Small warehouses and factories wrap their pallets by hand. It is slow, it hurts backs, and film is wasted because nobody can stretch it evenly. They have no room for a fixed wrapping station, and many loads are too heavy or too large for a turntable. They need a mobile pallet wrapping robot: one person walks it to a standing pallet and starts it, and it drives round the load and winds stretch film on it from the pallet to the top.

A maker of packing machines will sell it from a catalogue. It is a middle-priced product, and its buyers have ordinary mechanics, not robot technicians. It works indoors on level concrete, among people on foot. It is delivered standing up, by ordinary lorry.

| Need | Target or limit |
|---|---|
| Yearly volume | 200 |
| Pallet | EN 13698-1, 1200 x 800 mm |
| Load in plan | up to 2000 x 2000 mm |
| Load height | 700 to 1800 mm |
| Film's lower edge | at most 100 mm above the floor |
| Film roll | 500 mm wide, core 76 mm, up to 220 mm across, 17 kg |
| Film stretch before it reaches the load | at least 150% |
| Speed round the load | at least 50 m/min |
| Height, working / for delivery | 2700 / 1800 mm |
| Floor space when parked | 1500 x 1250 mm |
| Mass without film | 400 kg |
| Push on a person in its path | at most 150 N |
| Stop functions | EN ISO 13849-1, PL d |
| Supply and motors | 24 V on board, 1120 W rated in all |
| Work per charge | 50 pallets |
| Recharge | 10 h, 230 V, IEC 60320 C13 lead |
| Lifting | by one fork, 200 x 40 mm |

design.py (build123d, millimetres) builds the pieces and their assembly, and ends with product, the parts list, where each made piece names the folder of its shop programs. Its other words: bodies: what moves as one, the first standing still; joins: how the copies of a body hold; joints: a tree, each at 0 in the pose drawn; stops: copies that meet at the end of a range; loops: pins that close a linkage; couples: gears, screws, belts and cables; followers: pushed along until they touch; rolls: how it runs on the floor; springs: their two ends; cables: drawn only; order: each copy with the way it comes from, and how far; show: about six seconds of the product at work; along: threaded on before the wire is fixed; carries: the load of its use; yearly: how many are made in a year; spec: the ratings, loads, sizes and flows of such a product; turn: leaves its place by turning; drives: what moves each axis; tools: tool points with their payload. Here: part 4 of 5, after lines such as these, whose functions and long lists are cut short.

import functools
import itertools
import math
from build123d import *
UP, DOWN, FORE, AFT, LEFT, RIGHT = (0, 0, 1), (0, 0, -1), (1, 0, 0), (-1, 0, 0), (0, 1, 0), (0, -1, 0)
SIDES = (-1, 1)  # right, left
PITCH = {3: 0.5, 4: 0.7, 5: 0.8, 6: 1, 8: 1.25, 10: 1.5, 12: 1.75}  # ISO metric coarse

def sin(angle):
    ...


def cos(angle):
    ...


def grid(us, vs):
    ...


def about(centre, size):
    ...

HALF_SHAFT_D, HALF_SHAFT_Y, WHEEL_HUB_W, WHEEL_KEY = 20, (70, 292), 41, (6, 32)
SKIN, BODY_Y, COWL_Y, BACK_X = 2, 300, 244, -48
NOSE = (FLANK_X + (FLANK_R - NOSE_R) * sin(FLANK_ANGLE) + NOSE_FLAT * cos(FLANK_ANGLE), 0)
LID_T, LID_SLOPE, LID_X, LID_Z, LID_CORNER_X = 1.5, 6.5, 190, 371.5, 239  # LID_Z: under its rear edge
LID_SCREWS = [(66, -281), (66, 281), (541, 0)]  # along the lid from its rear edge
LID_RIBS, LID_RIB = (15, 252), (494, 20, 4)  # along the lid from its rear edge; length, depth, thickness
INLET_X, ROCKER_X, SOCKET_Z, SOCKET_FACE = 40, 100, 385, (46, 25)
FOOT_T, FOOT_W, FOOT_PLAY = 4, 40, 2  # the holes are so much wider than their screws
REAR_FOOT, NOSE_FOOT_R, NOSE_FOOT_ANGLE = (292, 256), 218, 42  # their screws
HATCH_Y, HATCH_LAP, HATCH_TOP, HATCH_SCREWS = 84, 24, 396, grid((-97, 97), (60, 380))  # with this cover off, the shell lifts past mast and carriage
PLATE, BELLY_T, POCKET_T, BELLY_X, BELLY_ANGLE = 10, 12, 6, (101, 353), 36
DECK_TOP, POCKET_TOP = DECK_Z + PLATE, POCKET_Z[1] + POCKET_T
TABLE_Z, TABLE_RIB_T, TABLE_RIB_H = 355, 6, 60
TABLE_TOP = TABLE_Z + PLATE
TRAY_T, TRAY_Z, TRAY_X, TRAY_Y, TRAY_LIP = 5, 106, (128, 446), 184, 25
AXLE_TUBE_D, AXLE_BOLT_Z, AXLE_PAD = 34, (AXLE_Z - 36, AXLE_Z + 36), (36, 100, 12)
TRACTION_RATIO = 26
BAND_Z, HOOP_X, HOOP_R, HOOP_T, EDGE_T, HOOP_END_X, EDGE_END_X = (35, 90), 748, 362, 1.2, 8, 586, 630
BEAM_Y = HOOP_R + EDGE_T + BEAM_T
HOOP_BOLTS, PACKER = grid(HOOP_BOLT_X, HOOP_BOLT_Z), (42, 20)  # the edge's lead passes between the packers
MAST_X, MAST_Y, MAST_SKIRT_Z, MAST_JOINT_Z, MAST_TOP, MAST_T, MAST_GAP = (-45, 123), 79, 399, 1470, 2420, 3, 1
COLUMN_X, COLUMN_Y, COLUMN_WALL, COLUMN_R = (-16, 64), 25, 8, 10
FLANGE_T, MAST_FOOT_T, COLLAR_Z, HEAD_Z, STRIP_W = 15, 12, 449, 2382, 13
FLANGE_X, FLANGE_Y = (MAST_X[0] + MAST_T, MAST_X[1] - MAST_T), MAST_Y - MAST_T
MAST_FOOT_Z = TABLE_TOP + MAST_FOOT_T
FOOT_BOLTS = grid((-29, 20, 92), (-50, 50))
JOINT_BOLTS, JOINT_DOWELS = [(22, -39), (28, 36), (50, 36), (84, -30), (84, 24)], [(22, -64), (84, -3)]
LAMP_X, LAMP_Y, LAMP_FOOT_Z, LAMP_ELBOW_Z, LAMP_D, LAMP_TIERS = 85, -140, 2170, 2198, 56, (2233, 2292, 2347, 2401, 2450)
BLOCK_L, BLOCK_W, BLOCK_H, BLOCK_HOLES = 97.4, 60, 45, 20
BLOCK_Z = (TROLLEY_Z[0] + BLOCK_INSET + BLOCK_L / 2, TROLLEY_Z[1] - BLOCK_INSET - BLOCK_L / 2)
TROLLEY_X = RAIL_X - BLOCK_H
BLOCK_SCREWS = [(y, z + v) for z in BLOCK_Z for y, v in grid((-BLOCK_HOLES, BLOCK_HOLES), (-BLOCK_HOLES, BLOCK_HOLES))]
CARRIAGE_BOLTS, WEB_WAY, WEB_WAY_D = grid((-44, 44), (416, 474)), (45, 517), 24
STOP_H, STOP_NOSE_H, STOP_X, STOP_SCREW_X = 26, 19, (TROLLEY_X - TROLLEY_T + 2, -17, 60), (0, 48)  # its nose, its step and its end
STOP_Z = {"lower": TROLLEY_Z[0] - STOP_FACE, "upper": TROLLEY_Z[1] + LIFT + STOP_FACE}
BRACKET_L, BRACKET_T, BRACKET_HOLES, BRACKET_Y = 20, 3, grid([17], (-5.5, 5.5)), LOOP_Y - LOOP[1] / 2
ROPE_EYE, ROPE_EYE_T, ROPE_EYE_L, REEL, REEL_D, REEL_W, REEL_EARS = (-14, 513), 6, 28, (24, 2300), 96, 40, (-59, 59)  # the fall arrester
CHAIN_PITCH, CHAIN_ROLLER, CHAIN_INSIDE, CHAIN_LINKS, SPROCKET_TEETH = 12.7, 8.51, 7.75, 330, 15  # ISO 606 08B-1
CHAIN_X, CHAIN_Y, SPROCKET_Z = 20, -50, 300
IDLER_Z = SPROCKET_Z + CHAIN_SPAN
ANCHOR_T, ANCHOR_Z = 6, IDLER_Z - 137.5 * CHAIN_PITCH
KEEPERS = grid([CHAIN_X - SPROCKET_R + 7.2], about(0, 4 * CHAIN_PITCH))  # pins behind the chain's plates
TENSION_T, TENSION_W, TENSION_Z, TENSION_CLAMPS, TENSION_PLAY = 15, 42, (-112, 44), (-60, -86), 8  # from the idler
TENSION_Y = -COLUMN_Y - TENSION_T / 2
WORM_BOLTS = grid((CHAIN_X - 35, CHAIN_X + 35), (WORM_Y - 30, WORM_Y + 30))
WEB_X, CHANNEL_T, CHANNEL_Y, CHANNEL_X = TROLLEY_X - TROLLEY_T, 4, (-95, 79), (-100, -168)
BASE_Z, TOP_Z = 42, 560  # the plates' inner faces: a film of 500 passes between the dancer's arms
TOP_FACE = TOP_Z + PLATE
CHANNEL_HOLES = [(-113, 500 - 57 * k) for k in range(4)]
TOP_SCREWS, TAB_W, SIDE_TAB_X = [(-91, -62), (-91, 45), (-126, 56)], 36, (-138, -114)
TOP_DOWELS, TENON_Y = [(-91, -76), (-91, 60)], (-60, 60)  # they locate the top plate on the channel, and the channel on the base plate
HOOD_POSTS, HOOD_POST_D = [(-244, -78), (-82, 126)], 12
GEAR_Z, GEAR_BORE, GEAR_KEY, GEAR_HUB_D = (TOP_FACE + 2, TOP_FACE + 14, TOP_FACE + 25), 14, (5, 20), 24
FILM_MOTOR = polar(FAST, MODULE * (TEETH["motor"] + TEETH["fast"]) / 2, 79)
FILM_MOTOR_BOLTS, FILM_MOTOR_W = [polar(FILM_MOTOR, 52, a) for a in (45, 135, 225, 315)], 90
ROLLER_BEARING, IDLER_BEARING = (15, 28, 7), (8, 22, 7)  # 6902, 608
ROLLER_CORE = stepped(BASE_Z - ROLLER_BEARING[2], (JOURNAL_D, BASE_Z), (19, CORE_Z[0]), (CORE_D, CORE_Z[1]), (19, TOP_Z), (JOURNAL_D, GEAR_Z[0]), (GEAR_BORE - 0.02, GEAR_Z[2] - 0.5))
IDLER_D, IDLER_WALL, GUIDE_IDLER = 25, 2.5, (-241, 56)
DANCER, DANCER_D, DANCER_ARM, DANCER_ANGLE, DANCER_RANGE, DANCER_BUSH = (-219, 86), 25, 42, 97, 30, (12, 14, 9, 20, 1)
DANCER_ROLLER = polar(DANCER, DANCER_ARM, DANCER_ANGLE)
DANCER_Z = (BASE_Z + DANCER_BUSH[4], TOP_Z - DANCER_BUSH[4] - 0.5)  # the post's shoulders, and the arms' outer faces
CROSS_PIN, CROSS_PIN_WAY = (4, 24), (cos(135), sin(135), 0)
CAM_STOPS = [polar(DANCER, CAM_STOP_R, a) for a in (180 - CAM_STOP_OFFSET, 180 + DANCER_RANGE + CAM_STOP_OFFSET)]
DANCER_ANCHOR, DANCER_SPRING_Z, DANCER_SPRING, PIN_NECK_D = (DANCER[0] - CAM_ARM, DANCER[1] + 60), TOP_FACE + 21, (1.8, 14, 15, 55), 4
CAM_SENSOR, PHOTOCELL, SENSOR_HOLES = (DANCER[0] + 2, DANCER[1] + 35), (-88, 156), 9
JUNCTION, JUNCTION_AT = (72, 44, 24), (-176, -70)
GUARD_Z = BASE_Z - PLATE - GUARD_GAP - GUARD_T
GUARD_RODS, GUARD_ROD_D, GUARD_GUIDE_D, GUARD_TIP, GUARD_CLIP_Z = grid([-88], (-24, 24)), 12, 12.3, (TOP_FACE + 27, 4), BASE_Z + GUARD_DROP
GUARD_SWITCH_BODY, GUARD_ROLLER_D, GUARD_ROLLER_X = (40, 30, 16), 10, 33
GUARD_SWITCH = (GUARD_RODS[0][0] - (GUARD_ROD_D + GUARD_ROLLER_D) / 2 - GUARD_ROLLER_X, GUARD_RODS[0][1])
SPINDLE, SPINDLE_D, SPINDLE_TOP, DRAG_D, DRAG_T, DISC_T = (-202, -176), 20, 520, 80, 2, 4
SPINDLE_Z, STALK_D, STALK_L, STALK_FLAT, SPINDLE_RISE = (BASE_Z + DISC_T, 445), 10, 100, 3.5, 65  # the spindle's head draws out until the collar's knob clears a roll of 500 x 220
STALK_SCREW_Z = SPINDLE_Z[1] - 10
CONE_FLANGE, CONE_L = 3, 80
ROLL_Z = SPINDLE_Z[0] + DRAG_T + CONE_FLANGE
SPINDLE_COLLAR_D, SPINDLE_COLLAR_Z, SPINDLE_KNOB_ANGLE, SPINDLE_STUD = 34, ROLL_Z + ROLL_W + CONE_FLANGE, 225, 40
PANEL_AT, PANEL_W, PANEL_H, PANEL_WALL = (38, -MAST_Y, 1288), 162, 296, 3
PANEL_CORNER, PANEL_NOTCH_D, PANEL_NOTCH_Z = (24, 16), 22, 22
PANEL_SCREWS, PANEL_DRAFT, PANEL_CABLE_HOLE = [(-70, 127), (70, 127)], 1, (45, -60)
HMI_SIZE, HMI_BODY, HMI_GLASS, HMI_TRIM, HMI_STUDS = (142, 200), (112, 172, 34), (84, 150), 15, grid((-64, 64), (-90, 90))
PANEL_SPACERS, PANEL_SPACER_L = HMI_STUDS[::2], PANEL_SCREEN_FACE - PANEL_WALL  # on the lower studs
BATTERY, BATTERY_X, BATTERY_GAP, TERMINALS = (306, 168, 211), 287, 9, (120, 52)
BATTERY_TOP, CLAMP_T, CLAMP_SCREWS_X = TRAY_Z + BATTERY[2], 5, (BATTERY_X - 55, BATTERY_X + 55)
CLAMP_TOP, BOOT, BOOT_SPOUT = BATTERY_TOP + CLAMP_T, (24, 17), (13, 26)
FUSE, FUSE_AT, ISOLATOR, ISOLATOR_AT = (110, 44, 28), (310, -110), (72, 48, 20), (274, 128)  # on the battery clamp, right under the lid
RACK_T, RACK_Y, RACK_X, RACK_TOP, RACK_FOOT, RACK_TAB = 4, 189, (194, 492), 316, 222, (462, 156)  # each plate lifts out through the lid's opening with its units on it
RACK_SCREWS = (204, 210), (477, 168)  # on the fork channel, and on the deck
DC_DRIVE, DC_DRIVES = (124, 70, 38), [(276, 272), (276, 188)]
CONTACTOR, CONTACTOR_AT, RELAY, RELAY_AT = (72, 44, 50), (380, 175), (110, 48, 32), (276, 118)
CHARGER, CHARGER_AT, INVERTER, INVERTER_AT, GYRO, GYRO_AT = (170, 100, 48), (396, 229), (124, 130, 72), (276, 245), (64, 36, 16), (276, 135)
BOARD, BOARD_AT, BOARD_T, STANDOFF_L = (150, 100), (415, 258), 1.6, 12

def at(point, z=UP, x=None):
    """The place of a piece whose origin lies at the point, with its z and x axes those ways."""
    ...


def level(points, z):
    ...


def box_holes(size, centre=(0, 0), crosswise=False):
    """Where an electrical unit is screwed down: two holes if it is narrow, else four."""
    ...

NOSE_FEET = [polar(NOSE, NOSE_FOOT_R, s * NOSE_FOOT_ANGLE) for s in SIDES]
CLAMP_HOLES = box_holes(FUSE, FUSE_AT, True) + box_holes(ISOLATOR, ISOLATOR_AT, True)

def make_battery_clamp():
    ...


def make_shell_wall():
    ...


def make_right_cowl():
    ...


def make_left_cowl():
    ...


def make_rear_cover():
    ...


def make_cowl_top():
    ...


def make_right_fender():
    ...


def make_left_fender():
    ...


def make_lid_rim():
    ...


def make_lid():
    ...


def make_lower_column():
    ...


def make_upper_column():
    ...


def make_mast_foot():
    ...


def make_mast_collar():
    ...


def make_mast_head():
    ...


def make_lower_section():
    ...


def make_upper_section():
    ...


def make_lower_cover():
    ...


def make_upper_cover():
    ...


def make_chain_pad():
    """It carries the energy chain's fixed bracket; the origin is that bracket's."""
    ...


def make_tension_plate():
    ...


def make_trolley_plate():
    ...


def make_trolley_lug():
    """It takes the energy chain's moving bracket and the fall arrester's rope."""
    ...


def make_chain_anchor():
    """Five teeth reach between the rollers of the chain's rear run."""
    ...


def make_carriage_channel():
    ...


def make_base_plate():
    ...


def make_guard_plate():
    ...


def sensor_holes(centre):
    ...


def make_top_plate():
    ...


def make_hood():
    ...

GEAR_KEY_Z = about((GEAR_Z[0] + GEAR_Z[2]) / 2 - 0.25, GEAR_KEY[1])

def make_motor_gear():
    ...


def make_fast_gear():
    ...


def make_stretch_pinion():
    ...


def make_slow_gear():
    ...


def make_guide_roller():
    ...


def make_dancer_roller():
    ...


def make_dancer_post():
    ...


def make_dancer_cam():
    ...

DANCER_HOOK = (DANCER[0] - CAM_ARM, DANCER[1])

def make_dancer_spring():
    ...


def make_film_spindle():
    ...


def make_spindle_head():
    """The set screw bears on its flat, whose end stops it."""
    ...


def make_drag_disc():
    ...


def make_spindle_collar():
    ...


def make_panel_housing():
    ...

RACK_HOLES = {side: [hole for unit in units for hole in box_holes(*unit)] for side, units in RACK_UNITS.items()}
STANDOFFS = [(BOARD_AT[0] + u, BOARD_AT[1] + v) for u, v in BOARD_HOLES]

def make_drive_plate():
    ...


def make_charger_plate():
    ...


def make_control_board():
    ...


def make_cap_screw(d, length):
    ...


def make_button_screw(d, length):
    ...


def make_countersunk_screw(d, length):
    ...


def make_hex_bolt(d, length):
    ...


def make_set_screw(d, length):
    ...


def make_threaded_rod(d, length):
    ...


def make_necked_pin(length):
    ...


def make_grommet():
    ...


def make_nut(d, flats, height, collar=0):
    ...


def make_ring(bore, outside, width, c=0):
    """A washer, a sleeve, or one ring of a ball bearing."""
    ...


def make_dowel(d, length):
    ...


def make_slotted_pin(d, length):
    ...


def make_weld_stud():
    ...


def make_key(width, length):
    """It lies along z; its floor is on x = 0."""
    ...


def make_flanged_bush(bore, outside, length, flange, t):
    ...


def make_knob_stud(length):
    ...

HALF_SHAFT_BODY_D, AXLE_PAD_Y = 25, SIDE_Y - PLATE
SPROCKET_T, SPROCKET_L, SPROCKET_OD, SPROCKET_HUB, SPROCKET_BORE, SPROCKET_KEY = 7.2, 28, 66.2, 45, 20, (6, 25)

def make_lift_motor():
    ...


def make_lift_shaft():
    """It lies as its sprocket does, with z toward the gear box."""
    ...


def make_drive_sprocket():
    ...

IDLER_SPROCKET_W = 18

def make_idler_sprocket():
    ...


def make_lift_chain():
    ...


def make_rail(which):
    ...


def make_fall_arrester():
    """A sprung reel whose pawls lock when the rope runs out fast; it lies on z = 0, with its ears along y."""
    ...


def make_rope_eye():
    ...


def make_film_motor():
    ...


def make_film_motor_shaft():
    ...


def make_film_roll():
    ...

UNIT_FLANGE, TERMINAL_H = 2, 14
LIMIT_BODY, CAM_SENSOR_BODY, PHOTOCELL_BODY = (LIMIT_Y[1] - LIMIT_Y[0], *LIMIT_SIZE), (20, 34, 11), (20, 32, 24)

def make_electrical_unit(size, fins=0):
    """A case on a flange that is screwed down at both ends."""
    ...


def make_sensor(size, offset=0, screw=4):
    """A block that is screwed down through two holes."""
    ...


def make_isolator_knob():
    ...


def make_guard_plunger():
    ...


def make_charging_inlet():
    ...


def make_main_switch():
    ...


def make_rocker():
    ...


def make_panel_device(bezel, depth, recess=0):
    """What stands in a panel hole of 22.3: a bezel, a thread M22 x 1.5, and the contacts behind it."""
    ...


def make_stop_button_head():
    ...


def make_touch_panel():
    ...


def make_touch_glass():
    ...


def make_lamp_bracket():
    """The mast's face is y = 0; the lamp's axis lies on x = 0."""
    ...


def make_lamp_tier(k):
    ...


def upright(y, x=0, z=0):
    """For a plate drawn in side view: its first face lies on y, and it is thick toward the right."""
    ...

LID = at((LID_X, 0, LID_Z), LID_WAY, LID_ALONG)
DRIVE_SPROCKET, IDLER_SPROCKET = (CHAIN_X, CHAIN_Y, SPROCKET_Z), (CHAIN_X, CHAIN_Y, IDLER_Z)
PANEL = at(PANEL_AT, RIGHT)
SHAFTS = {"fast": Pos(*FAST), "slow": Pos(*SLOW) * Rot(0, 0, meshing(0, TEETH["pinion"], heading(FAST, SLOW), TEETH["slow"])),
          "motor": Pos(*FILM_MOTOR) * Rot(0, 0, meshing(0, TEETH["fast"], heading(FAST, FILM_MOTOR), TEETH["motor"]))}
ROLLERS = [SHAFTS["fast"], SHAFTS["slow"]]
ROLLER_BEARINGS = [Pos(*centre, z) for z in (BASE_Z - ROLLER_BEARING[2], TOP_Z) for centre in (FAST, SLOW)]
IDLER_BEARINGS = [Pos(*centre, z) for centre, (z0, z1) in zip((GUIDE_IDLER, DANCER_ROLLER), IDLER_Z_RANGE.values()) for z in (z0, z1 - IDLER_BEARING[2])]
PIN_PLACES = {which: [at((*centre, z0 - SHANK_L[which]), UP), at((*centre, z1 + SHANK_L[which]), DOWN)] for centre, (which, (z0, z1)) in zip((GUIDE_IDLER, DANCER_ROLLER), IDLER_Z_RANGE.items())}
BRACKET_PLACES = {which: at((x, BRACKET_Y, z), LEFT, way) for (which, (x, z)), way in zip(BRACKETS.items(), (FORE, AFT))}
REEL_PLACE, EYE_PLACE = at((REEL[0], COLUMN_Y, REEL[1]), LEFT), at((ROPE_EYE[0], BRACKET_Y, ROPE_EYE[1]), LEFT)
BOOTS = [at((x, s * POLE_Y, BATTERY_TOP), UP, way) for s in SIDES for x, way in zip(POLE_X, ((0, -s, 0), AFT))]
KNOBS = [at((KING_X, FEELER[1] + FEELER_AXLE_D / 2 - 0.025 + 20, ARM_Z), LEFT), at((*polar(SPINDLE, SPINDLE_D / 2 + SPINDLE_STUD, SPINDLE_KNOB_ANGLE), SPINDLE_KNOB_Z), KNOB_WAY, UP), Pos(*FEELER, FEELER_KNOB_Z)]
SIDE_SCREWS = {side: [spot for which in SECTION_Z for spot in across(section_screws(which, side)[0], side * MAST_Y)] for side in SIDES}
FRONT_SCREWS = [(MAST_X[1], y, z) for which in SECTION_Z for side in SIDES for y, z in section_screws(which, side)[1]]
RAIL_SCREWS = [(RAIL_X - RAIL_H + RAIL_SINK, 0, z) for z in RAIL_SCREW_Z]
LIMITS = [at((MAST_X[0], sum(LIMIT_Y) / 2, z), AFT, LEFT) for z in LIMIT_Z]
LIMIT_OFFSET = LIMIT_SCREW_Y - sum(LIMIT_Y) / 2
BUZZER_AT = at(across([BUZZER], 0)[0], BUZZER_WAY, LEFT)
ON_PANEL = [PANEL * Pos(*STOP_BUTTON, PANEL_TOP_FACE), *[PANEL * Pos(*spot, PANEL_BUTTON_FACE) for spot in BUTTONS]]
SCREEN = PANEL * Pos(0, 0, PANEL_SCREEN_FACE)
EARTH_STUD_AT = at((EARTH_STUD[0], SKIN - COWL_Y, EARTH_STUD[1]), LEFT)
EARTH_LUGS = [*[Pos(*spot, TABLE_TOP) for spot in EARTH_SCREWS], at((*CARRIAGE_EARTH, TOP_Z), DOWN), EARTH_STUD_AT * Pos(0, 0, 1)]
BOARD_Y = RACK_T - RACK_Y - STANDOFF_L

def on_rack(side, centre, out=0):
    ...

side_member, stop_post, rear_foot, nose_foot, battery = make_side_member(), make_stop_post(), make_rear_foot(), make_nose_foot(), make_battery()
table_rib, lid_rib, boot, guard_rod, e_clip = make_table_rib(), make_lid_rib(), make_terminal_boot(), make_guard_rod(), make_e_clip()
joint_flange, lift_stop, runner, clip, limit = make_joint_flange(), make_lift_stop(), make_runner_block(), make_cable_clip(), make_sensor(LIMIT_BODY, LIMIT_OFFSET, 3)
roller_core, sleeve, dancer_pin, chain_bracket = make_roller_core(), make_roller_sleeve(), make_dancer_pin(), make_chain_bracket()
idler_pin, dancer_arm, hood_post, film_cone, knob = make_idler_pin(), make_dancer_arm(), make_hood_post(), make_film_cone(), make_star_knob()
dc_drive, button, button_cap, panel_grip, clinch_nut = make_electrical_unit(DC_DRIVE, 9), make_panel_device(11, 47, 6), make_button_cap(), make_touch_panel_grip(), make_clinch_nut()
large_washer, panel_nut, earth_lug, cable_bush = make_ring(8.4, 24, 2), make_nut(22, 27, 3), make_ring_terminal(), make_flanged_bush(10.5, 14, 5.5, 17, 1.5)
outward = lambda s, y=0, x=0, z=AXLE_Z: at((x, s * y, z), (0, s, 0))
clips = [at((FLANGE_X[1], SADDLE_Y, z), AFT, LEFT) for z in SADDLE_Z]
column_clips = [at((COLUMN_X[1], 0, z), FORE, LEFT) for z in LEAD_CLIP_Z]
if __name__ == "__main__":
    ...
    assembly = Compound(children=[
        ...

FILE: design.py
        *[outward(s, BEAM_Y, *spot) * make_button_screw(6, 25) for s in SIDES for spot in HOOP_BOLTS],  # Hoop screw
        *[at((x, s * (HOOP_R - HOOP_T), z), (0, -s, 0)) * make_nut(6, 10, 5.2, 1.8) for s in SIDES for x, z in HOOP_BOLTS],  # Hoop nut
        # supply and controls
        *[Pos(BATTERY_X, s * (BATTERY[1] + BATTERY_GAP) / 2, TRAY_Z) * Rot(0, 0, 90 - 90 * s) * battery for s in SIDES],  # Battery
        *[place * boot for place in BOOTS],  # Terminal boot
        Pos() * make_battery_clamp(),  # Battery clamp-1
        *[Pos(x, 0, BATTERY_TOP + 17) * make_threaded_rod(8, 240) for x in CLAMP_SCREWS_X],  # Clamp rod
        *[Pos(x, 0, CLAMP_TOP) * make_nut(8, 13, 6.8, 2.4) for x in CLAMP_SCREWS_X],  # Clamp nut
        at((*FUSE_AT, CLAMP_TOP), UP, LEFT) * make_electrical_unit(FUSE),  # Main fuse-1
        at((*ISOLATOR_AT, CLAMP_TOP), UP, LEFT) * make_electrical_unit(ISOLATOR),  # Battery switch-1
        at((*ISOLATOR_AT, CLAMP_TOP), UP, LEFT) * make_isolator_knob(),  # Battery switch knob-1
        *[Pos(*hole, CLAMP_TOP + UNIT_FLANGE) * make_cap_screw(4, 6) for hole in CLAMP_HOLES],  # Holder screw
        Pos() * make_drive_plate(),  # Drive plate-1
        Pos() * make_charger_plate(),  # Charger plate-1
        *[Pos(x, s * y, z + RACK_T) * make_cap_screw(6, 10) for s in SIDES for (x, y), z in zip(RACK_SCREWS, (POCKET_TOP, DECK_TOP))],  # Plate screw
        *[on_rack(-1, centre) * dc_drive for centre in DC_DRIVES],  # DC drive
        on_rack(-1, CONTACTOR_AT) * make_electrical_unit(CONTACTOR),  # Contactor-1
        on_rack(-1, RELAY_AT) * make_electrical_unit(RELAY),  # Safety relay-1
        on_rack(1, CHARGER_AT) * Rot(0, 0, 90) * make_electrical_unit(CHARGER, 15),  # Charger-1
        on_rack(1, INVERTER_AT) * make_electrical_unit(INVERTER, 9),  # Film inverter-1
        on_rack(1, GYRO_AT) * make_electrical_unit(GYRO),  # Gyro-1
        *[on_rack(s, hole, UNIT_FLANGE) * make_cap_screw(4, 6) for s in SIDES for hole in RACK_HOLES[s]],  # Unit screw
        *[on_rack(-1, spot, -RACK_T) * make_ring(3, 4.2, STANDOFF_L) for spot in STANDOFFS],  # Standoff
        upright(BOARD_Y, *BOARD_AT) * make_control_board(),  # Control board-1
        *[upright(BOARD_Y - BOARD_T, *spot) * make_cap_screw(3, 8) for spot in STANDOFFS],  # Board screw
        *[place * earth_lug for place in EARTH_LUGS],  # Earth lug
        *[place * Pos(0, 0, 0.8) * make_ring(5.1, 9.2, 1.2) for place in EARTH_LUGS],  # Earth lock washer
        *[place * Pos(0, 0, 2) * make_cap_screw(5, 10) for place in EARTH_LUGS[:3]],  # Earth screw
        EARTH_STUD_AT * make_weld_stud(),  # Earth stud-1
        EARTH_LUGS[3] * Pos(0, 0, 2) * make_nut(5, 8, 4.7),  # Earth nut-1
        # shell
        Pos() * make_shell_wall(),  # Shell wall-1
        Pos() * make_right_cowl(),  # Right cowl-1
        Pos() * make_left_cowl(),  # Left cowl-1
        *[at((BACK_X + SKIN, y, z), FORE) * clinch_nut for y, z in HATCH_SCREWS],  # Cowl nut
        Pos() * make_rear_cover(),  # Rear cover-1
        *[at((BACK_X - SKIN, y, z), AFT) * make_button_screw(5, 8) for y, z in HATCH_SCREWS],  # Rear cover screw
        Pos() * make_cowl_top(),  # Cowl top-1
        Pos() * make_right_fender(),  # Right fender-1
        Pos() * make_left_fender(),  # Left fender-1
        LID * make_lid_rim(),  # Lid rim-1
        *[at((0, 0, POCKET_TOP + (1 - s) / 2 * FOOT_T), (0, 0, s)) * rear_foot for s in SIDES],  # Rear foot
        *[Pos(*NOSE, DECK_TOP) * Rot(0, 0, s * NOSE_FOOT_ANGLE) * nose_foot for s in SIDES],  # Nose foot
        *[Pos(REAR_FOOT[0], s * REAR_FOOT[1], POCKET_TOP + FOOT_T) * make_ring(6.4, 18, 1.6) for s in SIDES],  # Rear foot washer
        *[Pos(REAR_FOOT[0], s * REAR_FOOT[1], POCKET_TOP + FOOT_T + 1.6) * make_cap_screw(6, 12) for s in SIDES],  # Rear foot screw
        *[Pos(*spot, DECK_TOP + FOOT_T) * large_washer for spot in NOSE_FEET],  # Nose foot washer
        *[Pos(*spot, DECK_TOP + FOOT_T + 2) * make_cap_screw(8, 16) for spot in NOSE_FEET],  # Nose foot screw
        LID * make_lid(),  # Lid-1
        *[LID * at((u, 0, 0), FORE, LEFT) * lid_rib for u in LID_RIBS],  # Lid rib
        *[LID * Pos(*spot, LID_T) * make_button_screw(5, 8) for spot in LID_SCREWS],  # Lid screw
        upright(-COWL_Y, INLET_X, SOCKET_Z) * make_charging_inlet(),  # Charging inlet-1
        upright(-COWL_Y, ROCKER_X, SOCKET_Z) * make_main_switch(),  # Main switch-1
        upright(-COWL_Y, ROCKER_X, SOCKET_Z) * make_rocker(),  # Main rocker-1
        BUZZER_AT * make_panel_device(4, 34),  # Buzzer-1
        BUZZER_AT * at((0, 0, -SKIN), DOWN) * panel_nut,  # Buzzer nut-1
        # mast
        Pos(0, 0, TABLE_TOP) * make_mast_foot(),  # Mast foot-1
        Pos() * make_lower_column(),  # Lower column-1
        Pos(0, 0, COLLAR_Z) * make_mast_collar(),  # Mast collar-1
        BRACKET_PLACES["fixed"] * Pos(0, 0, COLUMN_Y - BRACKET_Y) * make_chain_pad(),  # Chain pad-1
        *[Pos(0, 0, z) * joint_flange for z in (MAST_JOINT_Z - FLANGE_T, MAST_JOINT_Z)],  # Joint flange
        Pos() * make_upper_column(),  # Upper column-1
        Pos(0, 0, HEAD_Z) * make_mast_head(),  # Mast head-1
        *[Pos(*spot, MAST_FOOT_Z) * make_cap_screw(10, 25) for spot in FOOT_BOLTS],  # Foot screw
        *[Pos(*spot, MAST_JOINT_Z - 12) * make_dowel(8, 24) for spot in JOINT_DOWELS],  # Joint dowel
        *[Pos(*spot, MAST_JOINT_Z + FLANGE_T) * make_cap_screw(8, 40) for spot in JOINT_BOLTS],  # Joint screw
        *[at((*spot, MAST_JOINT_Z - FLANGE_T), DOWN) * make_nut(8, 13, 6.8, 2.4) for spot in JOINT_BOLTS],  # Joint nut
        Pos() * make_lower_section(),  # Lower section-1
        Pos() * make_upper_section(),  # Upper section-1
        Pos() * make_lower_cover(),  # Lower cover-1
        Pos() * make_upper_cover(),  # Upper cover-1
        *[at(spot, RIGHT) * make_button_screw(5, 12) for spot in SIDE_SCREWS[-1]],  # Section screw
        *[at(spot, LEFT) * make_button_screw(5, 12) for spot in SIDE_SCREWS[1]],  # Cover screw
        *[at(spot, FORE) * make_button_screw(5, 12) for spot in FRONT_SCREWS],  # Seam screw
        *[place * clip for place in clips + column_clips],  # Cable clip
        *[place * Pos(0, 0, 2.4) * make_cap_screw(4, 8) for place in column_clips],  # Column clip screw
        *[place * at((0, 0, -MAST_T), DOWN) * make_button_screw(4, 10) for place in clips],  # Clip screw
        *[place * Pos(0, 0, 2.4) * make_nut(4, 7, 3.2) for place in clips],  # Clip nut
        *[place * limit for place in LIMITS],  # Limit sensor
        *[place * Pos(*hole, LIMIT_BODY[2]) * make_button_screw(3, 12) for place in LIMITS for hole in sensor_holes((LIMIT_OFFSET, 0))],  # Limit screw
        Pos(LAMP_X, -MAST_Y, LAMP_FOOT_Z) * make_lamp_bracket(),  # Lamp bracket-1
        at((LAMP_X, -FLANGE_Y, LAMP_FOOT_Z), LEFT) * panel_nut,  # Lamp nut-1
        Pos(LAMP_X, LAMP_Y) * make_lamp_tier(0),  # Lamp base-1
        Pos(LAMP_X, LAMP_Y) * make_lamp_tier(1),  # Green lamp-1
        Pos(LAMP_X, LAMP_Y) * make_lamp_tier(2),  # Yellow lamp-1
        Pos(LAMP_X, LAMP_Y) * make_lamp_tier(3),  # Red lamp-1
        # panel
        PANEL * make_panel_housing(),  # Panel housing-1
        *[PANEL * at((*spot, -MAST_T), DOWN) * clinch_nut for spot in PANEL_SCREWS],  # Clinch nut
        *[PANEL * Pos(*spot, PANEL_NOTCH_Z) * make_cap_screw(5, 30) for spot in PANEL_SCREWS],  # Panel screw
        *[PANEL * Pos(*spot) * make_nut(4, 7, PANEL_SPACER_L) for spot in PANEL_SPACERS],  # Panel spacer
        *[PANEL * at((*spot, -MAST_T), DOWN) * make_cap_screw(4, 12) for spot in PANEL_SPACERS],  # Spacer screw
        PANEL * Pos(*PANEL_CABLE_HOLE) * make_grommet(),  # Panel grommet-1
        SCREEN * make_touch_panel(),  # Touch panel-1
        SCREEN * make_touch_glass(),  # Touch glass-1
        *[SCREEN * Rot(0, 0, angle) * panel_grip for angle in (0, 180)],  # Touch panel edge
        *[SCREEN * at((*spot, -PANEL_WALL), DOWN) * make_nut(4, 7, 3.2) for spot in HMI_STUDS[1::2]],  # Touch panel nut
        ON_PANEL[0] * make_panel_device(11, 47),  # Stop button-1
        ON_PANEL[0] * make_stop_button_head(),  # Stop button head-1
        *[place * button for place in ON_PANEL[1:]],  # Push button
        ON_PANEL[1] * button_cap,  # Reset cap-1
        ON_PANEL[2] * button_cap,  # Start cap-1
        *[place * at((0, 0, -PANEL_WALL), DOWN) * panel_nut for place in ON_PANEL],  # Button nut
        # lift
        Pos() * make_lift_motor(),  # Lift motor-1
        at(DRIVE_SPROCKET, RIGHT) * make_lift_shaft(),  # Lift shaft-1
        *[Pos(*spot, TABLE_TOP) * make_cap_screw(6, 20) for spot in WORM_BOLTS],  # Lift motor screw
        at(DRIVE_SPROCKET, RIGHT) * Pos(SPROCKET_BORE / 2 - 3.5, 0, 10) * make_key(*SPROCKET_KEY),  # Sprocket key-1
        at(DRIVE_SPROCKET, RIGHT) * make_drive_sprocket(),  # Drive sprocket-1
        at(DRIVE_SPROCKET, RIGHT) * at((0, SPROCKET_BORE / 2 - 0.01 + 10, SPROCKET_L / 2), LEFT) * make_set_screw(6, 10),  # Sprocket screw-1
        at(DRIVE_SPROCKET, LEFT, UP) * make_lift_chain(),  # Lift chain-1
        upright(-COLUMN_Y, CHAIN_X, IDLER_Z) * make_tension_plate(),  # Tension plate-1
        *[upright(-COLUMN_Y - TENSION_T, CHAIN_X, IDLER_Z + z) * make_ring(8.4, 21, 4) for z in TENSION_CLAMPS],  # Tension washer
        *[upright(-COLUMN_Y - TENSION_T - 4, CHAIN_X, IDLER_Z + z) * make_cap_screw(8, 30) for z in TENSION_CLAMPS],  # Tension clamp screw
        Pos(CHAIN_X, TENSION_Y, HEAD_Z + FLANGE_T) * make_hex_bolt(8, 70),  # Tension bolt-1
        upright(-COLUMN_Y - TENSION_T, CHAIN_X, IDLER_Z) * make_ring(12, 18, IDLER_SPROCKET_W, 0.3),  # Idler sleeve-1
        at(IDLER_SPROCKET, RIGHT, AFT) * make_idler_sprocket(),  # Idler sprocket-1
        upright(-COLUMN_Y - TENSION_T - IDLER_SPROCKET_W, CHAIN_X, IDLER_Z) * make_hex_bolt(12, 30),  # Idler bolt-1
        Pos() * make_rail("lower"),  # Lower rail-1
        Pos() * make_rail("upper"),  # Upper rail-1
        *[at(spot, AFT) * make_cap_screw(8, 25) for spot in RAIL_SCREWS],  # Rail screw
        upright(COLUMN_Y + PLATE, 0, STOP_Z["lower"]) * lift_stop,  # Lift stop-1
        outward(1, COLUMN_Y, 0, STOP_Z["upper"]) * lift_stop,  # Lift stop-2
        *[outward(1, COLUMN_Y + PLATE, x, z) * make_cap_screw(8, 20) for z in STOP_Z.values() for x in STOP_SCREW_X],  # Lift stop screw
        *[Pos(0, 0, z) * runner for z in BLOCK_Z],  # Runner block
        at((WEB_X, 0, 0), FORE, LEFT) * make_trolley_plate(),  # Trolley plate-1
        upright(CHAIN_Y + ANCHOR_T / 2, 0, ANCHOR_Z) * make_chain_anchor(),  # Chain anchor-1
        *[upright(CHAIN_Y - 8, x, ANCHOR_Z + z) * make_slotted_pin(2, 16) for x, z in KEEPERS],  # Keeper pin
        *[at((WEB_X, y, z), AFT) * make_countersunk_screw(8, 16) for y, z in BLOCK_SCREWS],  # Block screw
        upright(BRACKET_Y) * make_trolley_lug(),  # Trolley lug-1
        BRACKET_PLACES["moving"] * chain_bracket,  # Moving bracket-1
        BRACKET_PLACES["fixed"] * chain_bracket,  # Fixed bracket-1
        *[place * Pos(*hole, BRACKET_T) * make_cap_screw(4, 8) for place in BRACKET_PLACES.values() for hole in BRACKET_HOLES],  # Bracket screw
        REEL_PLACE * make_fall_arrester(),  # Fall arrester-1
        *[REEL_PLACE * Pos(0, v, 5) * make_cap_screw(8, 12) for v in REEL_EARS],  # Arrester screw
        EYE_PLACE * make_rope_eye(),  # Rope eye-1
        EYE_PLACE * Pos(0, 0, ROPE_EYE_T) * make_cap_screw(8, 12),  # Rope eye screw-1
        # carriage
        Pos() * make_carriage_channel(),  # Carriage channel-1
        at((WEB_X - CHANNEL_T, *WEB_WAY), AFT) * make_flanged_bush(20, WEB_WAY_D, 5.5, 27, 1.5),  # Web cable bush-1
        upright(CHANNEL_Y[1] - CHANNEL_T, *CHANNEL_HOLES[2]) * cable_bush,  # Carriage cable bush-1
        Pos(0, 0, BASE_Z - PLATE) * make_base_plate(),  # Base plate-1
        Pos(0, 0, GUARD_Z) * make_guard_plate(),  # Guard plate-1
        *[Pos(*spot) * guard_rod for spot in GUARD_RODS],  # Guard rod
        *[Pos(*spot, GUARD_CLIP_Z) * e_clip for spot in GUARD_RODS],  # Guard clip
        Pos(*GUARD_SWITCH, TOP_FACE) * make_sensor(GUARD_SWITCH_BODY),  # Guard switch-1
        Pos(*GUARD_SWITCH, TOP_FACE) * make_guard_plunger(),  # Guard plunger-1
        *[Pos(*hole, TOP_FACE + GUARD_SWITCH_BODY[2]) * make_cap_screw(4, 25) for hole in sensor_holes(GUARD_SWITCH)],  # Guard switch screw
        Pos(*JUNCTION_AT, TOP_FACE) * make_electrical_unit(JUNCTION),  # Junction box-1
        *[Pos(*hole, TOP_FACE + UNIT_FLANGE) * make_cap_screw(4, 8) for hole in box_holes(JUNCTION, JUNCTION_AT)],  # Junction screw
        *[at((WEB_X - CHANNEL_T, y, z), AFT) * make_cap_screw(8, 12) for y, z in CARRIAGE_BOLTS],  # Carriage screw
        Pos(0, 0, TOP_Z) * make_top_plate(),  # Top plate-1
        *[Pos(*spot, TOP_FACE - 16) * make_dowel(6, 16) for spot in TOP_DOWELS],  # Top plate dowel
        *[Pos(*spot, TOP_FACE) * make_cap_screw(6, 25) for spot in TOP_SCREWS],  # Top plate screw
        *[at((*spot, TOP_Z - CHANNEL_T), DOWN) * make_nut(6, 10, 5.2, 1.8) for spot in TOP_SCREWS],  # Top plate nut
        *[place * make_ring(19.3, *ROLLER_BEARING[1:], 0.3) for place in ROLLER_BEARINGS],  # Roller outer ring
        *[place * make_ring(ROLLER_BEARING[0], 19.2, ROLLER_BEARING[2]) for place in ROLLER_BEARINGS],  # Roller inner ring
        *[place * roller_core for place in ROLLERS],  # Roller core
        *[place * sleeve for place in ROLLERS],  # Roller sleeve
        Pos(*FILM_MOTOR) * make_film_motor(),  # Film motor-1
        SHAFTS["motor"] * make_film_motor_shaft(),  # Film motor shaft-1
        *[Pos(*spot, TOP_FACE) * make_cap_screw(6, 20) for spot in FILM_MOTOR_BOLTS],  # Film motor screw
        SHAFTS["motor"] * make_motor_gear(),  # Motor gear-1
        SHAFTS["fast"] * make_fast_gear(),  # Fast gear-1
        SHAFTS["fast"] * make_stretch_pinion(),  # Stretch pinion-1
        SHAFTS["slow"] * make_slow_gear(),  # Slow gear-1
        *[shaft * Pos(GEAR_BORE / 2 - 3, 0, sum(GEAR_KEY_Z) / 2) * make_key(*GEAR_KEY) for shaft in SHAFTS.values()],  # Gear key
        *[shaft * Pos(0, 0, GEAR_Z[2]) * make_ring(5.3, 20, 1.2) for shaft in SHAFTS.values()],  # Gear washer
        *[shaft * Pos(0, 0, GEAR_Z[2] + 1.2) * make_button_screw(5, 12) for shaft in SHAFTS.values()],  # Gear screw
        Pos(*GUIDE_IDLER) * make_guide_roller(),  # Guide roller-1
        Pos(*DANCER_ROLLER) * make_dancer_roller(),  # Dancer roller-1
        *[place * make_ring(12.6, *IDLER_BEARING[1:], 0.3) for place in IDLER_BEARINGS],  # Idler outer ring
        *[place * make_ring(IDLER_BEARING[0], 12.5, IDLER_BEARING[2]) for place in IDLER_BEARINGS],  # Idler inner ring
        *[place * idler_pin for place in PIN_PLACES["guide"]],  # Idler pin
        *[place * dancer_pin for place in PIN_PLACES["dancer"]],  # Dancer pin
        Pos(*DANCER) * make_dancer_post(),  # Dancer post-1
        *[at((*DANCER, z), way, (cos(DANCER_ANGLE), sin(DANCER_ANGLE), 0)) * dancer_arm for z, way in zip(DANCER_Z, (UP, DOWN))],  # Dancer arm
        *[at((*DANCER, z), way) * make_flanged_bush(*DANCER_BUSH) for z, way in ((BASE_Z, UP), (TOP_Z, DOWN))],  # Dancer bush
        Pos(*DANCER, TOP_FACE + 1) * make_dancer_cam(),  # Dancer cam-1
        at((*DANCER, TOP_FACE + 1 + PLATE / 2), CROSS_PIN_WAY, UP) * Pos(0, 0, CROSS_PIN[1] / 2) * make_slotted_pin(*CROSS_PIN),  # Cross pin-1
        Pos(*DANCER_HOOK, TOP_FACE + 1) * make_necked_pin(24),  # Cam pin-1
        Pos(*DANCER_ANCHOR, TOP_Z) * make_necked_pin(35),  # Anchor pin-1
        *[Pos(*spot, TOP_Z) * make_dowel(6, 20) for spot in CAM_STOPS],  # Cam stop
        at((DANCER_HOOK[0], DANCER_HOOK[1] - (PIN_NECK_D + DANCER_SPRING[0]) / 2, DANCER_SPRING_Z), LEFT) * make_dancer_spring(),  # Dancer spring-1
        Pos(*CAM_SENSOR, TOP_FACE) * make_sensor(CAM_SENSOR_BODY),  # Dancer sensor-1
        *[Pos(*hole, TOP_FACE + CAM_SENSOR_BODY[2]) * make_cap_screw(4, 20) for hole in sensor_holes(CAM_SENSOR)],  # Sensor screw
        at((*PHOTOCELL, TOP_Z), DOWN) * make_sensor(PHOTOCELL_BODY),  # Photocell-1
        *[at((*hole, TOP_Z - PHOTOCELL_BODY[2]), DOWN) * make_cap_screw(4, 30) for hole in sensor_holes(PHOTOCELL)],  # Photocell screw
        Pos() * make_hood(),  # Hood-1
        *[Pos(*spot) * hood_post for spot in HOOD_POSTS],  # Hood post
        *[at((*spot, TOP_Z), DOWN) * make_cap_screw(6, 20) for spot in HOOD_POSTS],  # Hood screw
        Pos(*SPINDLE) * make_film_spindle(),  # Film spindle-1
        Pos(*SPINDLE) * make_spindle_head(),  # Spindle head-1
        at((SPINDLE[0] + STALK_FLAT + 6, SPINDLE[1], STALK_SCREW_Z), FORE) * make_set_screw(6, 6),  # Spindle set screw-1
        at((*SPINDLE, BASE_Z - PLATE), DOWN) * make_button_screw(10, 30),  # Spindle screw-1
        Pos(*SPINDLE, BASE_Z) * make_drag_disc(),  # Drag disc-1
        Pos(*SPINDLE, SPINDLE_Z[0]) * make_ring(SPINDLE_D + 1, DRAG_D, DRAG_T),  # Drag washer-1
        *[at((*SPINDLE, z), way) * film_cone for z, way in ((ROLL_Z - CONE_FLANGE, UP), (SPINDLE_COLLAR_Z, DOWN))],  # Film cone
        Pos(*SPINDLE, ROLL_Z) * make_film_roll(),  # Film roll-1
        Pos(*SPINDLE) * Rot(0, 0, SPINDLE_KNOB_ANGLE) * make_spindle_collar(),  # Spindle collar-1
        KNOBS[1] * knob,  # Spindle knob-1
        KNOBS[1] * make_knob_stud(SPINDLE_STUD),  # Spindle stud-1
    ])


# Parts list

GREY, BLUE, ZINC, BLACK = "#a6a6a6 paint", "#2f78d8 paint", "zinc steel", "black plastic"
STEEL, S355, SHEET, BRIGHT, C45 = "mild steel S235", "structural steel S355", "steel DC01", "free-cutting steel 11SMnPb30", "steel C45"


def made(material, finish, names):
    return {name: {"folder": name.lower().replace(" ", "_"), "material": material, "finish": finish} for name in names.split(", ")}


def standard(code, names, **more):
    return {name: {"bought": code, **more} for name in names.split(", ")}


def unit(code, *parts):
    """The parts of a bought unit, each as (name, material, finish, grams, its threads)."""
    return {name: {"bought": code, "material": material, "finish": finish, "grams": grams, **({"threads": threads} if threads else {})} for name, material, finish, grams, *threads in parts}


def thread(d, spot, way, length, male=False, pitch=None):
    return {"male": male, "d": d, "pitch": pitch or PITCH[d], "from": list(spot), "to": list(Vector(spot) + Vector(way) * length)}


PANEL_THREAD = thread(22, (0, 0, 0), DOWN, 14, True, 1.5)
PIECES = {
    **made(STEEL, GREY, "Belly plate, Fork channel, Side member, Mast table, Table rib, Nose deck, Outrigger, Post housing, Spring post, Battery tray, Lid rim, Rear foot, Nose foot, "
           "Steering cheek, Feeler arm, Bumper hanger, Hoop packer, Mast foot, Lower column, Mast collar, Chain pad, Joint flange, Upper column, Mast head"),
    **made(S355, GREY, "Stop post, Work stop, Kingpin, Steering lever, Feeler shaft, Feeler lever, Arm hub, Bumper beam"),
    **made(SHEET, GREY, "Shell wall, Right cowl, Left cowl, Rear cover, Cowl top, Right fender, Left fender, Lower section, Upper section, Lower cover, Upper cover"),
    **made(S355, BLUE, "Tiller lug, Tiller stem, Lid rib"),
    **made("spring steel", BLUE, "Bumper hoop"),
    **made(STEEL, BLUE, "Grip half, Carriage channel, Base plate, Top plate, Hood post, Dancer post, Dancer arm"),
    **made(SHEET, BLUE, "Lid, Hood"),
    **made(STEEL, ZINC, "Battery clamp, Kingpin housing, Spring lever, Spring pin, Tension plate, Trolley plate, Trolley lug, Guard plate, Guard rod, Dancer cam, Drag disc, Drive plate, Charger plate"),
    **made(S355, ZINC, "Tie link, Lift stop, Chain anchor"),
    **made(BRIGHT, ZINC, "Hub cap, Tiller stop, Idler pin, Dancer pin, Spindle collar"),
    **made(C45, ZINC, "Front axle, Feeler axle, Film spindle, Spindle head"),
    **made(C45, "steel", "Roller core"),
    **made(C45, "blackened steel", "Fast gear"),
    **made("case-hardening steel 16MnCr5", "blackened steel", "Stretch pinion, Slow gear"),
    **made("spring steel", ZINC, "Steering spring, Dancer spring"),
    **made("aluminium 6061-T6", "aluminium", "Guide roller, Dancer roller"),
    **made("PA6", "#e8e4d8 plastic", "Film cone"),
    **made("acetal (POM)", "#e8e4d8 plastic", "Friction washer, Motor gear"),
    **made("rubber", "black rubber", "Roller sleeve"),
    **made("ABS", "#6c6c6c plastic", "Panel housing"),
    **made("FR4", "green plastic", "Control board"),
    # Screws in tapped steel are set with thread locker, which no join names
    **standard("ISO4762 M3x8", "Board screw"),
    **standard("ISO4762 M4x6", "Unit screw, Holder screw"),
    **standard("ISO4762 M4x8", "Column clip screw, Bracket screw, Junction screw"),
    **standard("ISO4762 M4x12", "Spacer screw"),
    **standard("ISO4762 M4x20", "Sensor screw"),
    **standard("ISO4762 M4x25", "Guard switch screw"),
    **standard("ISO4762 M4x30", "Photocell screw"),
    **standard("ISO4762 M5x10", "Earth screw"),
    **standard("ISO4762 M5x30", "Panel screw", finish=ZINC),
    **standard("ISO4762 M6x10", "Plate screw"),
    **standard("ISO4762 M6x12", "Rear foot screw"),
    **standard("ISO4762 M6x20", "Lift motor screw, Film motor screw, Hood screw"),
    **standard("ISO4762 M6x25", "Top plate screw"),
    **standard("ISO4762 M8x12", "Carriage screw, Arrester screw, Rope eye screw"),
    **standard("ISO4762 M8x16", "Nose foot screw"),
    **standard("ISO4762 M8x20", "Housing screw, Lift stop screw"),
    **standard("ISO4762 M8x25", "Hanger screw, Rail screw"),
    **standard("ISO4762 M8x30", "Tension clamp screw"),
    **standard("ISO4762 M8x40", "Joint screw"),
    **standard("ISO4762 M10x25", "Foot screw"),
    **standard("ISO7380 M3x12", "Limit screw, Tiller sensor screw", finish=ZINC),
    **standard("ISO7380 M4x10", "Clip screw", finish=ZINC),
    **standard("ISO7380 M5x8", "Lid screw, Rear cover screw", finish=ZINC),
    **standard("ISO7380 M5x12", "Section screw, Cover screw, Seam screw, Gear screw", finish=ZINC),
    **standard("ISO7380 M6x25", "Hoop screw", finish=ZINC),
    **standard("ISO7380 M8x10", "Friction washer screw", finish=ZINC),
    **standard("ISO7380 M8x16", "Axle screw", finish=ZINC),
    **standard("ISO7380 M8x20", "Tiller stop screw, Link screw", finish=ZINC),
    **standard("ISO7380 M10x30", "Spindle screw"),
    **standard("ISO10642 M8x16", "Block screw"),
    **standard("ISO10642 M8x20", "Hub screw", finish=ZINC),
    **standard("ISO4017 M8x70", "Tension bolt"),
    **standard("ROD M8x240", "Clamp rod"),
    **standard("ISO4017 M10x20", "Axle bolt, Beam bolt"),
    **standard("ISO4017 M12x30", "Idler bolt"),
    **standard("ISO4026 M6x6", "Spindle set screw"),
    **standard("ISO4026 M6x10", "Sprocket screw"),

    **standard("ISO4032 M4", "Clip nut, Touch panel nut"),
    **standard("ISO4032 M5", "Earth nut"),
    **standard("ISO4035 M20x1.5", "Kingpin nut"),
    **standard("ISO7040 M6", "Hoop nut, Top plate nut"),
    **standard("ISO7040 M8", "Joint nut, Clamp nut"),
    **standard("ISO7040 M10", "Hinge nut"),
    **standard("ISO7089 M8", "Link washer"),
    **standard("DIN6799 10", "Feeler clip, Guard clip"),
    **standard("CLINCH M5", "Clinch nut, Cowl nut"),
    **standard("STANDOFF M3x12", "Standoff"),
    **standard("BEARING 6902", "Roller outer ring, Roller inner ring"),
    **standard("BEARING 608", "Idler outer ring, Idler inner ring"),
    **standard("large or penny washer ISO7093 M8, 24 x 2, zinc steel", "Axle washer, Nose foot washer", material="steel", finish=ZINC, grams=6),
    **standard("large or penny washer ISO7093 M6, 18 x 1.6, zinc steel", "Rear foot washer", material="steel", finish=ZINC, grams=3),
    **standard("large or penny washer M5, 20 x 1.2, zinc steel", "Gear washer", material="steel", finish=ZINC, grams=3),
    **standard("thin panel nut M22x1.5, hexagon 27, 3 thick, brass", "Buzzer nut, Lamp nut, Button nut", material="brass", finish="nickel", grams=6, threads=[thread(22, (0, 0, 0), UP, 3, pitch=1.5)]),
    **unit("hexagon bolt ISO 4014 M10 x 65, 10.9", ("Hinge bolt", "alloy steel 10.9", ZINC, 51, thread(10, (0, 0, -39), DOWN, 26, True))),
    **unit("heavy washer M8, DIN 7349, 8.4 x 21 x 4", ("Tension washer", "steel", ZINC, 9)),
    **unit("hexagon weld nut M8, DIN 929", ("Weld nut", STEEL, GREY, 6, thread(8, (0, 0, 0), UP, 6.5))),
    **unit("weld stud M5 x 12, ISO 13918 PT, steel 4.8, copper plated", ("Earth stud", STEEL, "copper plated steel", 1.62, thread(5, (0, 0, 2), UP, 10, True))),
    **unit("slotted spring pin ISO 8752 2 x 16, heavy duty, 2.82 kN", ("Keeper pin", "spring steel", "oiled spring steel", 0.24)),
    **unit("slotted spring pin ISO 8752 4 x 24, heavy duty, 11.24 kN", ("Cross pin", "spring steel", "oiled spring steel", 1.41)),
    **standard("shaft circlip DIN 471 30 x 1.5, groove 28.6 x 1.6", "Post circlip", material="spring steel", finish="blackened spring steel", grams=3.16, flexible=True),
    **unit("detent pin 8 x 40 with ring, hardened stainless steel, 60 kN double shear", ("Setting pin", "hardened stainless steel", "stainless steel", 23), ("Pull ring", "stainless steel 304", "stainless steel", 1.45)),
    **unit("grooved pin 6 x 16, DIN 1473", ("Top plate dowel", "steel", "bright steel", 3.5)),
    **unit("grooved pin 6 x 20, DIN 1473", ("Cam stop", "steel", "bright steel", 4.4)),
    **unit("half-length grooved pin 8 x 24, DIN 1472", ("Joint dowel", "steel", "bright steel", 9)),
    **unit("grooved pin with neck 6 x 24, DIN 1469", ("Cam pin", "steel", "bright steel", 5)),
    **unit("grooved pin with neck 6 x 35, DIN 1469", ("Anchor pin", "steel", "bright steel", 7)),
    **unit("hexagon spacer M4 x 70, tapped at both ends", ("Panel spacer", "brass", "nickel", 20, thread(4, (0, 0, 0), UP, 12), thread(4, (0, 0, PANEL_SPACER_L), DOWN, 12))),
    **standard("rubber grommet for a 20 mm hole, 20 x 15, 3 mm panel", "Panel grommet", material="rubber", finish="black rubber", grams=2.17, flexible=True),
    **unit("nylon cable bush for a 16 mm hole, bore 12", ("Steering cable bush", "PA6", BLACK, 1)),
    **unit("nylon cable bush for a 24 mm hole, bore 20", ("Web cable bush", "PA6", BLACK, 1)),
    **standard("nylon cable bush for a 14 mm hole, bore 10.5", "Carriage cable bush, Tiller cable bush", material="PA6", finish=BLACK, grams=1),
    **unit("ring terminal M5 for 1.5 mm2", ("Earth lug", "copper", "tin-plated steel", 1)),
    **unit("spring lock washer M5, DIN 127 B, 5.1 x 9.2 x 1.2", ("Earth lock washer", "spring steel", ZINC, 0.4)),
    **unit("round-ended key 5 x 5 x 20, DIN 6885", ("Gear key", C45, "bright steel", 4)),
    **unit("round-ended key 6 x 6 x 25, DIN 6885", ("Sprocket key", C45, "bright steel", 7)),
    **unit("round-ended key 6 x 6 x 32, DIN 6885", ("Wheel key", C45, "bright steel", 9)),
    **unit("needle bearing inner ring IR 8 x 12 x 10", ("Link sleeve", "bearing steel 100Cr6", "ground steel", 5)),
    **standard("flanged composite bush 12 x 14 x 9, flange 20", "Link bush, Dancer bush", material="steel with bronze and PTFE lining", finish="tin-plated steel", grams=4),
    **unit("flanged composite bush 30 x 34 x 16, flange 42", ("Post bush", "steel with bronze and PTFE lining", "tin-plated steel", 32)),
    **unit("taper roller bearing 30206, 30 x 62 x 17.25", ("Kingpin cup", "bearing steel 100Cr6", "ground steel", 76), ("Kingpin cone", "bearing steel 100Cr6", "ground steel", 154)),
    **unit("rotary shaft seal 40 x 62 x 7, type A, nbr", ("Kingpin seal", "rubber", "black rubber", 25)),
    **unit("star knob 40, M8x20 stud, DIN 6336", ("Clamp knob", "PA6", BLACK, 17), ("Clamp stud", "steel", ZINC, 14, thread(8, (0, 0, 0), DOWN, 20, True))),
    **unit("star knob 40, M8x40 stud, DIN 6336", ("Spindle knob", "PA6", BLACK, 17), ("Spindle stud", "steel", ZINC, 21, thread(8, (0, 0, 0), DOWN, SPINDLE_STUD, True))),
    **unit("star knob 40, M8 threaded bush, DIN 6336", ("Feeler knob", "PA6", BLACK, 21, thread(8, (0, 0, 0), UP, 14))),
    **unit("nylon cable clip for a bundle of 14, M4", ("Cable clip", "PA6", BLACK, 1)),
    **unit("felt washer 21 x 80 x 2", ("Drag washer", "felt", "grey felt", 3)),
    **unit("drive wheel 170 x 45, polyurethane on cast iron, bore 20, keyway 6", ("Drive wheel", "cast iron", "black paint", 3300), ("Drive tread", "polyurethane", "#8a3a34 plastic", 140)),
    **unit("wheel 110 x 45, polyurethane on cast iron, sealed ball bearings, bore 15", ("Front wheel", "cast iron", "black paint", 1500), ("Front tread", "polyurethane", "#8a3a34 plastic", 90), ("Front wheel sleeve", "steel", ZINC, 50)),
    **unit("pneumatic wheel 214 x 84, block tread, steel rim, sealed ball bearings, bore 12", ("Feeler rim", "steel", "silver paint", 650), ("Feeler tyre", "rubber", "black rubber", 700), ("Feeler sleeve", "steel", ZINC, 35)),
    **unit(f"transaxle 24 V 550 W, DC motor, gearbox {TRACTION_RATIO}:1 with differential, spring brake 24 V",
           ("Transaxle", "aluminium and steel", "dark grey paint", 18500, *[thread(10, (0, s * AXLE_PAD_Y, z), (0, -s, 0), AXLE_PAD[2]) for s in SIDES for z in AXLE_BOLT_Z]),
           ("Half shaft", C45, "bright steel", 800, thread(8, (0, 0, HALF_SHAFT_Y[1]), DOWN, 18))),
    **unit("worm gear motor 24 V 370 W, gearbox 50:1, self-locking, with Hall encoder",
           ("Lift motor", "aluminium and steel", "dark grey paint", 8500, *[thread(6, spot, DOWN, 14) for spot in level(WORM_BOLTS, TABLE_Z)]), ("Lift shaft", C45, "bright steel", 400)),
    **unit("gear motor 3 x 230 V 200 W, 90 frame, gearbox 3:1, 467 rpm",
           ("Film motor", "aluminium and steel", "#d8d8d8 paint", 4800, *[thread(6, (x - FILM_MOTOR[0], y - FILM_MOTOR[1], TOP_Z), DOWN, 14) for x, y in FILM_MOTOR_BOLTS]),
           ("Film motor shaft", C45, "bright steel", 130, thread(5, (0, 0, ROLLER_CORE[-1][1]), DOWN, 13))),
    **unit("sprocket 08B-1, 15 teeth, bore 20, keyway 6", ("Drive sprocket", C45, "steel", 341, thread(6, (0, SPROCKET_HUB / 2, SPROCKET_L / 2), RIGHT, 12.5))),
    **unit("idler sprocket 08B-1, 15 teeth, sealed ball bearing, bore 12", ("Idler sprocket", C45, "steel", 170), ("Idler sleeve", "bearing steel 100Cr6", "ground steel", 20)),
    **unit(f"roller chain 08B-1, simplex, {CHAIN_LINKS} pitches", ("Lift chain", "steel", "blackened steel", 2930)),
    **unit("profile rail and carriage 30, standard, butt-jointed rail 1230 + 695, 38.7 kN", ("Lower rail", "bearing steel 100Cr6", "ground steel", 5500), ("Upper rail", "bearing steel 100Cr6", "ground steel", 3100),
           ("Runner block", "bearing steel 100Cr6", "ground steel", 880, *[thread(8, (TROLLEY_X, y, z), FORE, 10) for y, z in grid(about(0, 2 * BLOCK_HOLES), about(0, 2 * BLOCK_HOLES))])),
    **unit("energy chain 18 x 22, R56, 1.1 m: moving end bracket with strain relief", ("Moving bracket", "PA6", BLACK, 6)),
    **unit("energy chain 18 x 22, R56, 1.1 m: fixed end bracket with strain relief", ("Fixed bracket", "PA6", BLACK, 6)),
    **unit("load arrester for 100 kg, wire rope 3 x 2 m, locks at 0.5 m/s", ("Fall arrester", "aluminium and steel", "black paint", 1100)),
    **unit("swaged rope eye for rope 3, hole 8.2", ("Rope eye", "stainless steel 304", "stainless steel", 14)),
    **unit("sealed lead-acid battery 12 V 100 Ah, M8 terminals", ("Battery", "ABS and lead", BLACK, 30500)),
    **unit("insulating boot for an M8 battery terminal", ("Terminal boot", "rubber", "black rubber", 6)),
    **unit("battery isolating switch 24 V 100 A, surface mounted, with long knob", ("Battery switch", "PA6", BLACK, 120), ("Battery switch knob", "PA6", "red plastic", 30)),
    **unit("DC motor drive 24 V 70 A peak, RS-485, enable input, brake output", ("DC drive", "aluminium", "black anodised aluminium", 420)),
    **unit("contactor 24 V 100 A, coil 24 V 8 W, with mirror contact", ("Contactor", "PA6", BLACK, 380)),
    **unit("safety relay 24 V 3 W, EN ISO 13849-1 PL d, two-channel inputs for stop button, safety edge and guard switch, muting input", ("Safety relay", "PA6", "yellow plastic", 190)),
    **unit("yaw rate gyro 24 V 0.5 W, RS-485", ("Gyro", "aluminium", "aluminium", 45)),
    **unit("junction box with 12 terminals", ("Junction box", "ABS", "grey plastic", 50)),
    **unit("covered fuse holder with strip fuse 80 A and blade fuses 20 A, 15 A and 5 A", ("Main fuse", "PA6", BLACK, 110)),
    **unit("battery charger 230 V to 24 V 15 A, fused, with travel interlock", ("Charger", "aluminium", "aluminium", 1500)),
    **unit("frequency inverter 24 V DC to 3 x 230 V, 250 W, RS-485, safe torque off", ("Film inverter", "aluminium and ABS", "grey plastic", 1200)),
    **unit("appliance inlet IEC 60320 C14, 230 V 10 A, snap-in, with splash frame", ("Charging inlet", "PA6", BLACK, 14)),
    **unit("rocker switch with splash frame, cut-out 30.2 x 22.2, 2-pole, 16 A", ("Main switch", "PA6", BLACK, 13), ("Main rocker", "PC", "#6a1c18 plastic", 4)),
    **unit("panel buzzer 22 mm, 24 V 20 mA", ("Buzzer", "PA6", BLACK, 18, PANEL_THREAD)),
    **unit("compact emergency stop button 22 mm, 30 head, twist release, 2 NC, 24 V 6 A", ("Stop button", "PA6", "#6c6c6c plastic", 42, PANEL_THREAD), ("Stop button head", "PA6", "red plastic", 9)),
    **unit("compact push button 22 mm, momentary, 1 NO, 24 V", ("Push button", "PA6", "#8c8c8c plastic", 31, PANEL_THREAD), ("Reset cap", "PC", "white plastic", 3), ("Start cap", "PC", "green plastic", 3)),
    **unit("touch panel 7 inch, 24 V 6 W, RS-485", ("Touch panel", "ABS", "#5a5a5a plastic", 480, *[thread(4, spot, DOWN, 10, True) for spot in level(HMI_STUDS, 0)]),
           ("Touch glass", "glass", "#262626 plastic", 60), ("Touch panel edge", "ABS", "#dcdcdc plastic", 10)),
    **unit("stack light 56, three LED tiers 24 V 1 W, with elbow bracket M22", ("Lamp bracket", "ABS", "white plastic", 110, thread(22, (0, 0, 0), LEFT, 12, True, 1.5)), ("Lamp base", "ABS", "white plastic", 70),
           ("Green lamp", "PC", "#2fb344 plastic", 45), ("Yellow lamp", "PC", "#f4ec30 plastic", 45), ("Red lamp", "PC", "#f43c48 plastic", 45)),
    **unit("handle-end rocker switch in a rubber plug for tube 28 x 4, forward and reverse, 24 V", ("Jog switch", "rubber", "#2f78d8 plastic", 25)),
    **unit("flat inductive proximity switch 24 V, PNP, normally open, range 2", ("Tiller sensor", "PBT", BLACK, 8)),
    **unit("position switch with roller plunger, 2 NC with positive opening, 24 V", ("Guard switch", "PA6", BLACK, 45), ("Guard plunger", "steel", "bright steel", 6)),
    **unit("flat inductive proximity switch 24 V, PNP, normally closed, range 10", ("Limit sensor", "PBT", "#dcdcdc plastic", 25)),
    **unit("inductive distance sensor 24 V, 0 to 10 V over 6 mm", ("Dancer sensor", "PBT", BLACK, 20)),
    **unit("diffuse photocell 24 V, PNP, range 1 m", ("Photocell", "ABS", BLACK, 25)),
    **unit("self-adhesive safety edge 55 x 8 x 1380, EN ISO 13856-2, two channels, trips at 50 N, 24 V", ("Safety edge", "rubber", "black rubber", 520)),
    "Film roll": {"bought": "stretch film roll 450 x 120, core 76", "material": "LDPE on card", "finish": "#deded8 plastic", "grams": 2800, "prop": True},
}


def each(names):
    """'Pin-1, Screw-1..4' as a list of copies."""
    spans = [(name, *map(int, numbers.split(".."))) for name, numbers in (item.rsplit("-", 1) for item in names.split(", "))]
    return [f"{name}-{k}" for name, *span in spans for k in range(span[0], span[-1] + 1)]


def joined(how, base, others):
    return [[other, base, how] for other in each(others)]


def paired(how, first, second):
    return [[a, b, how] for a, b in zip(each(first), each(second))]


def put(names, way=None, travel=60):
    return {"put": [names] if names[0] == "@" else each(names), **({"from": list(way), "travel": travel} if way else {})}


def led(names, *moves):
    return {**put(names), "path": [list(move) for move in moves]}


def both(name, travel=60, count=1, inward=False):
    """The right copies from the right, and the left ones from the left; several names are the parts of a unit."""
    return [put(", ".join(f"{part}-{k * count + 1}..{(k + 1) * count}" for part in name.split(" + ")), (0, -s if inward else s, 0), travel) for k, s in enumerate(SIDES)]


def group(name, steps, way, travel=60, **more):
    return [{"group": name, "steps": steps}, {**put("@" + name, way, travel), **more}]


def hinge(name, on, moves, centre, axis, **more):
    return {"name": name, "type": "hinge", "on": on, "moves": moves, "at": list(centre), "axis": list(axis), **more}


def slide(name, on, moves, centre, axis, **more):
    return {**hinge(name, on, moves, centre, axis, **more), "type": "slide"}


BODIES = {
    "frame": "Belly plate-1",
    **{f"{side} wheel": f"Half shaft-{k}, Wheel key-{k}, Drive wheel-{k}, Drive tread-{k}, Hub cap-{k}, Hub screw-{k}" for k, side in ((1, "right"), (2, "left"))},
    "steering head": "Kingpin-1, Kingpin cone-1..2, Steering cheek-1..2, Steering lever-1, Steering cable bush-1, Spring lever-1, Spring pin-1, Kingpin nut-1..2, Front axle-1, Front wheel sleeve-1..2, Axle washer-1..2, Axle screw-1..2, "
                     "Link sleeve-1, Link washer-1, Link screw-1, Friction washer-1..2, Friction washer screw-1..2, Hinge bolt-1, Hinge nut-1, Tiller stop-1, Tiller stop screw-1..2, Tiller sensor-1, Tiller sensor screw-1..2",
    **{f"{side} front wheel": f"Front wheel-{k}, Front tread-{k}" for k, side in ((1, "right"), (2, "left"))},
    "tiller": "Tiller lug-1, Tiller cable bush-1, Tiller stem-1, Grip half-1..2, Jog switch-1",
    "tie link": "Tie link-1, Link bush-1..2",
    "feeler post": "Feeler shaft-1, Feeler lever-1, Post circlip-1, Link sleeve-2, Link washer-2, Link screw-2",
    "setting pin": "Setting pin-1, Pull ring-1",
    "feeler arm": "Arm hub-1, Feeler arm-1, Clamp knob-1, Clamp stud-1",
    "feeler axle": "Feeler axle-1, Feeler sleeve-1, Feeler clip-1, Feeler knob-1",
    "feeler wheel": "Feeler rim-1, Feeler tyre-1",
    "drive sprocket": "Lift shaft-1, Sprocket key-1, Drive sprocket-1, Sprocket screw-1",
    "idler sprocket": "Idler sprocket-1",
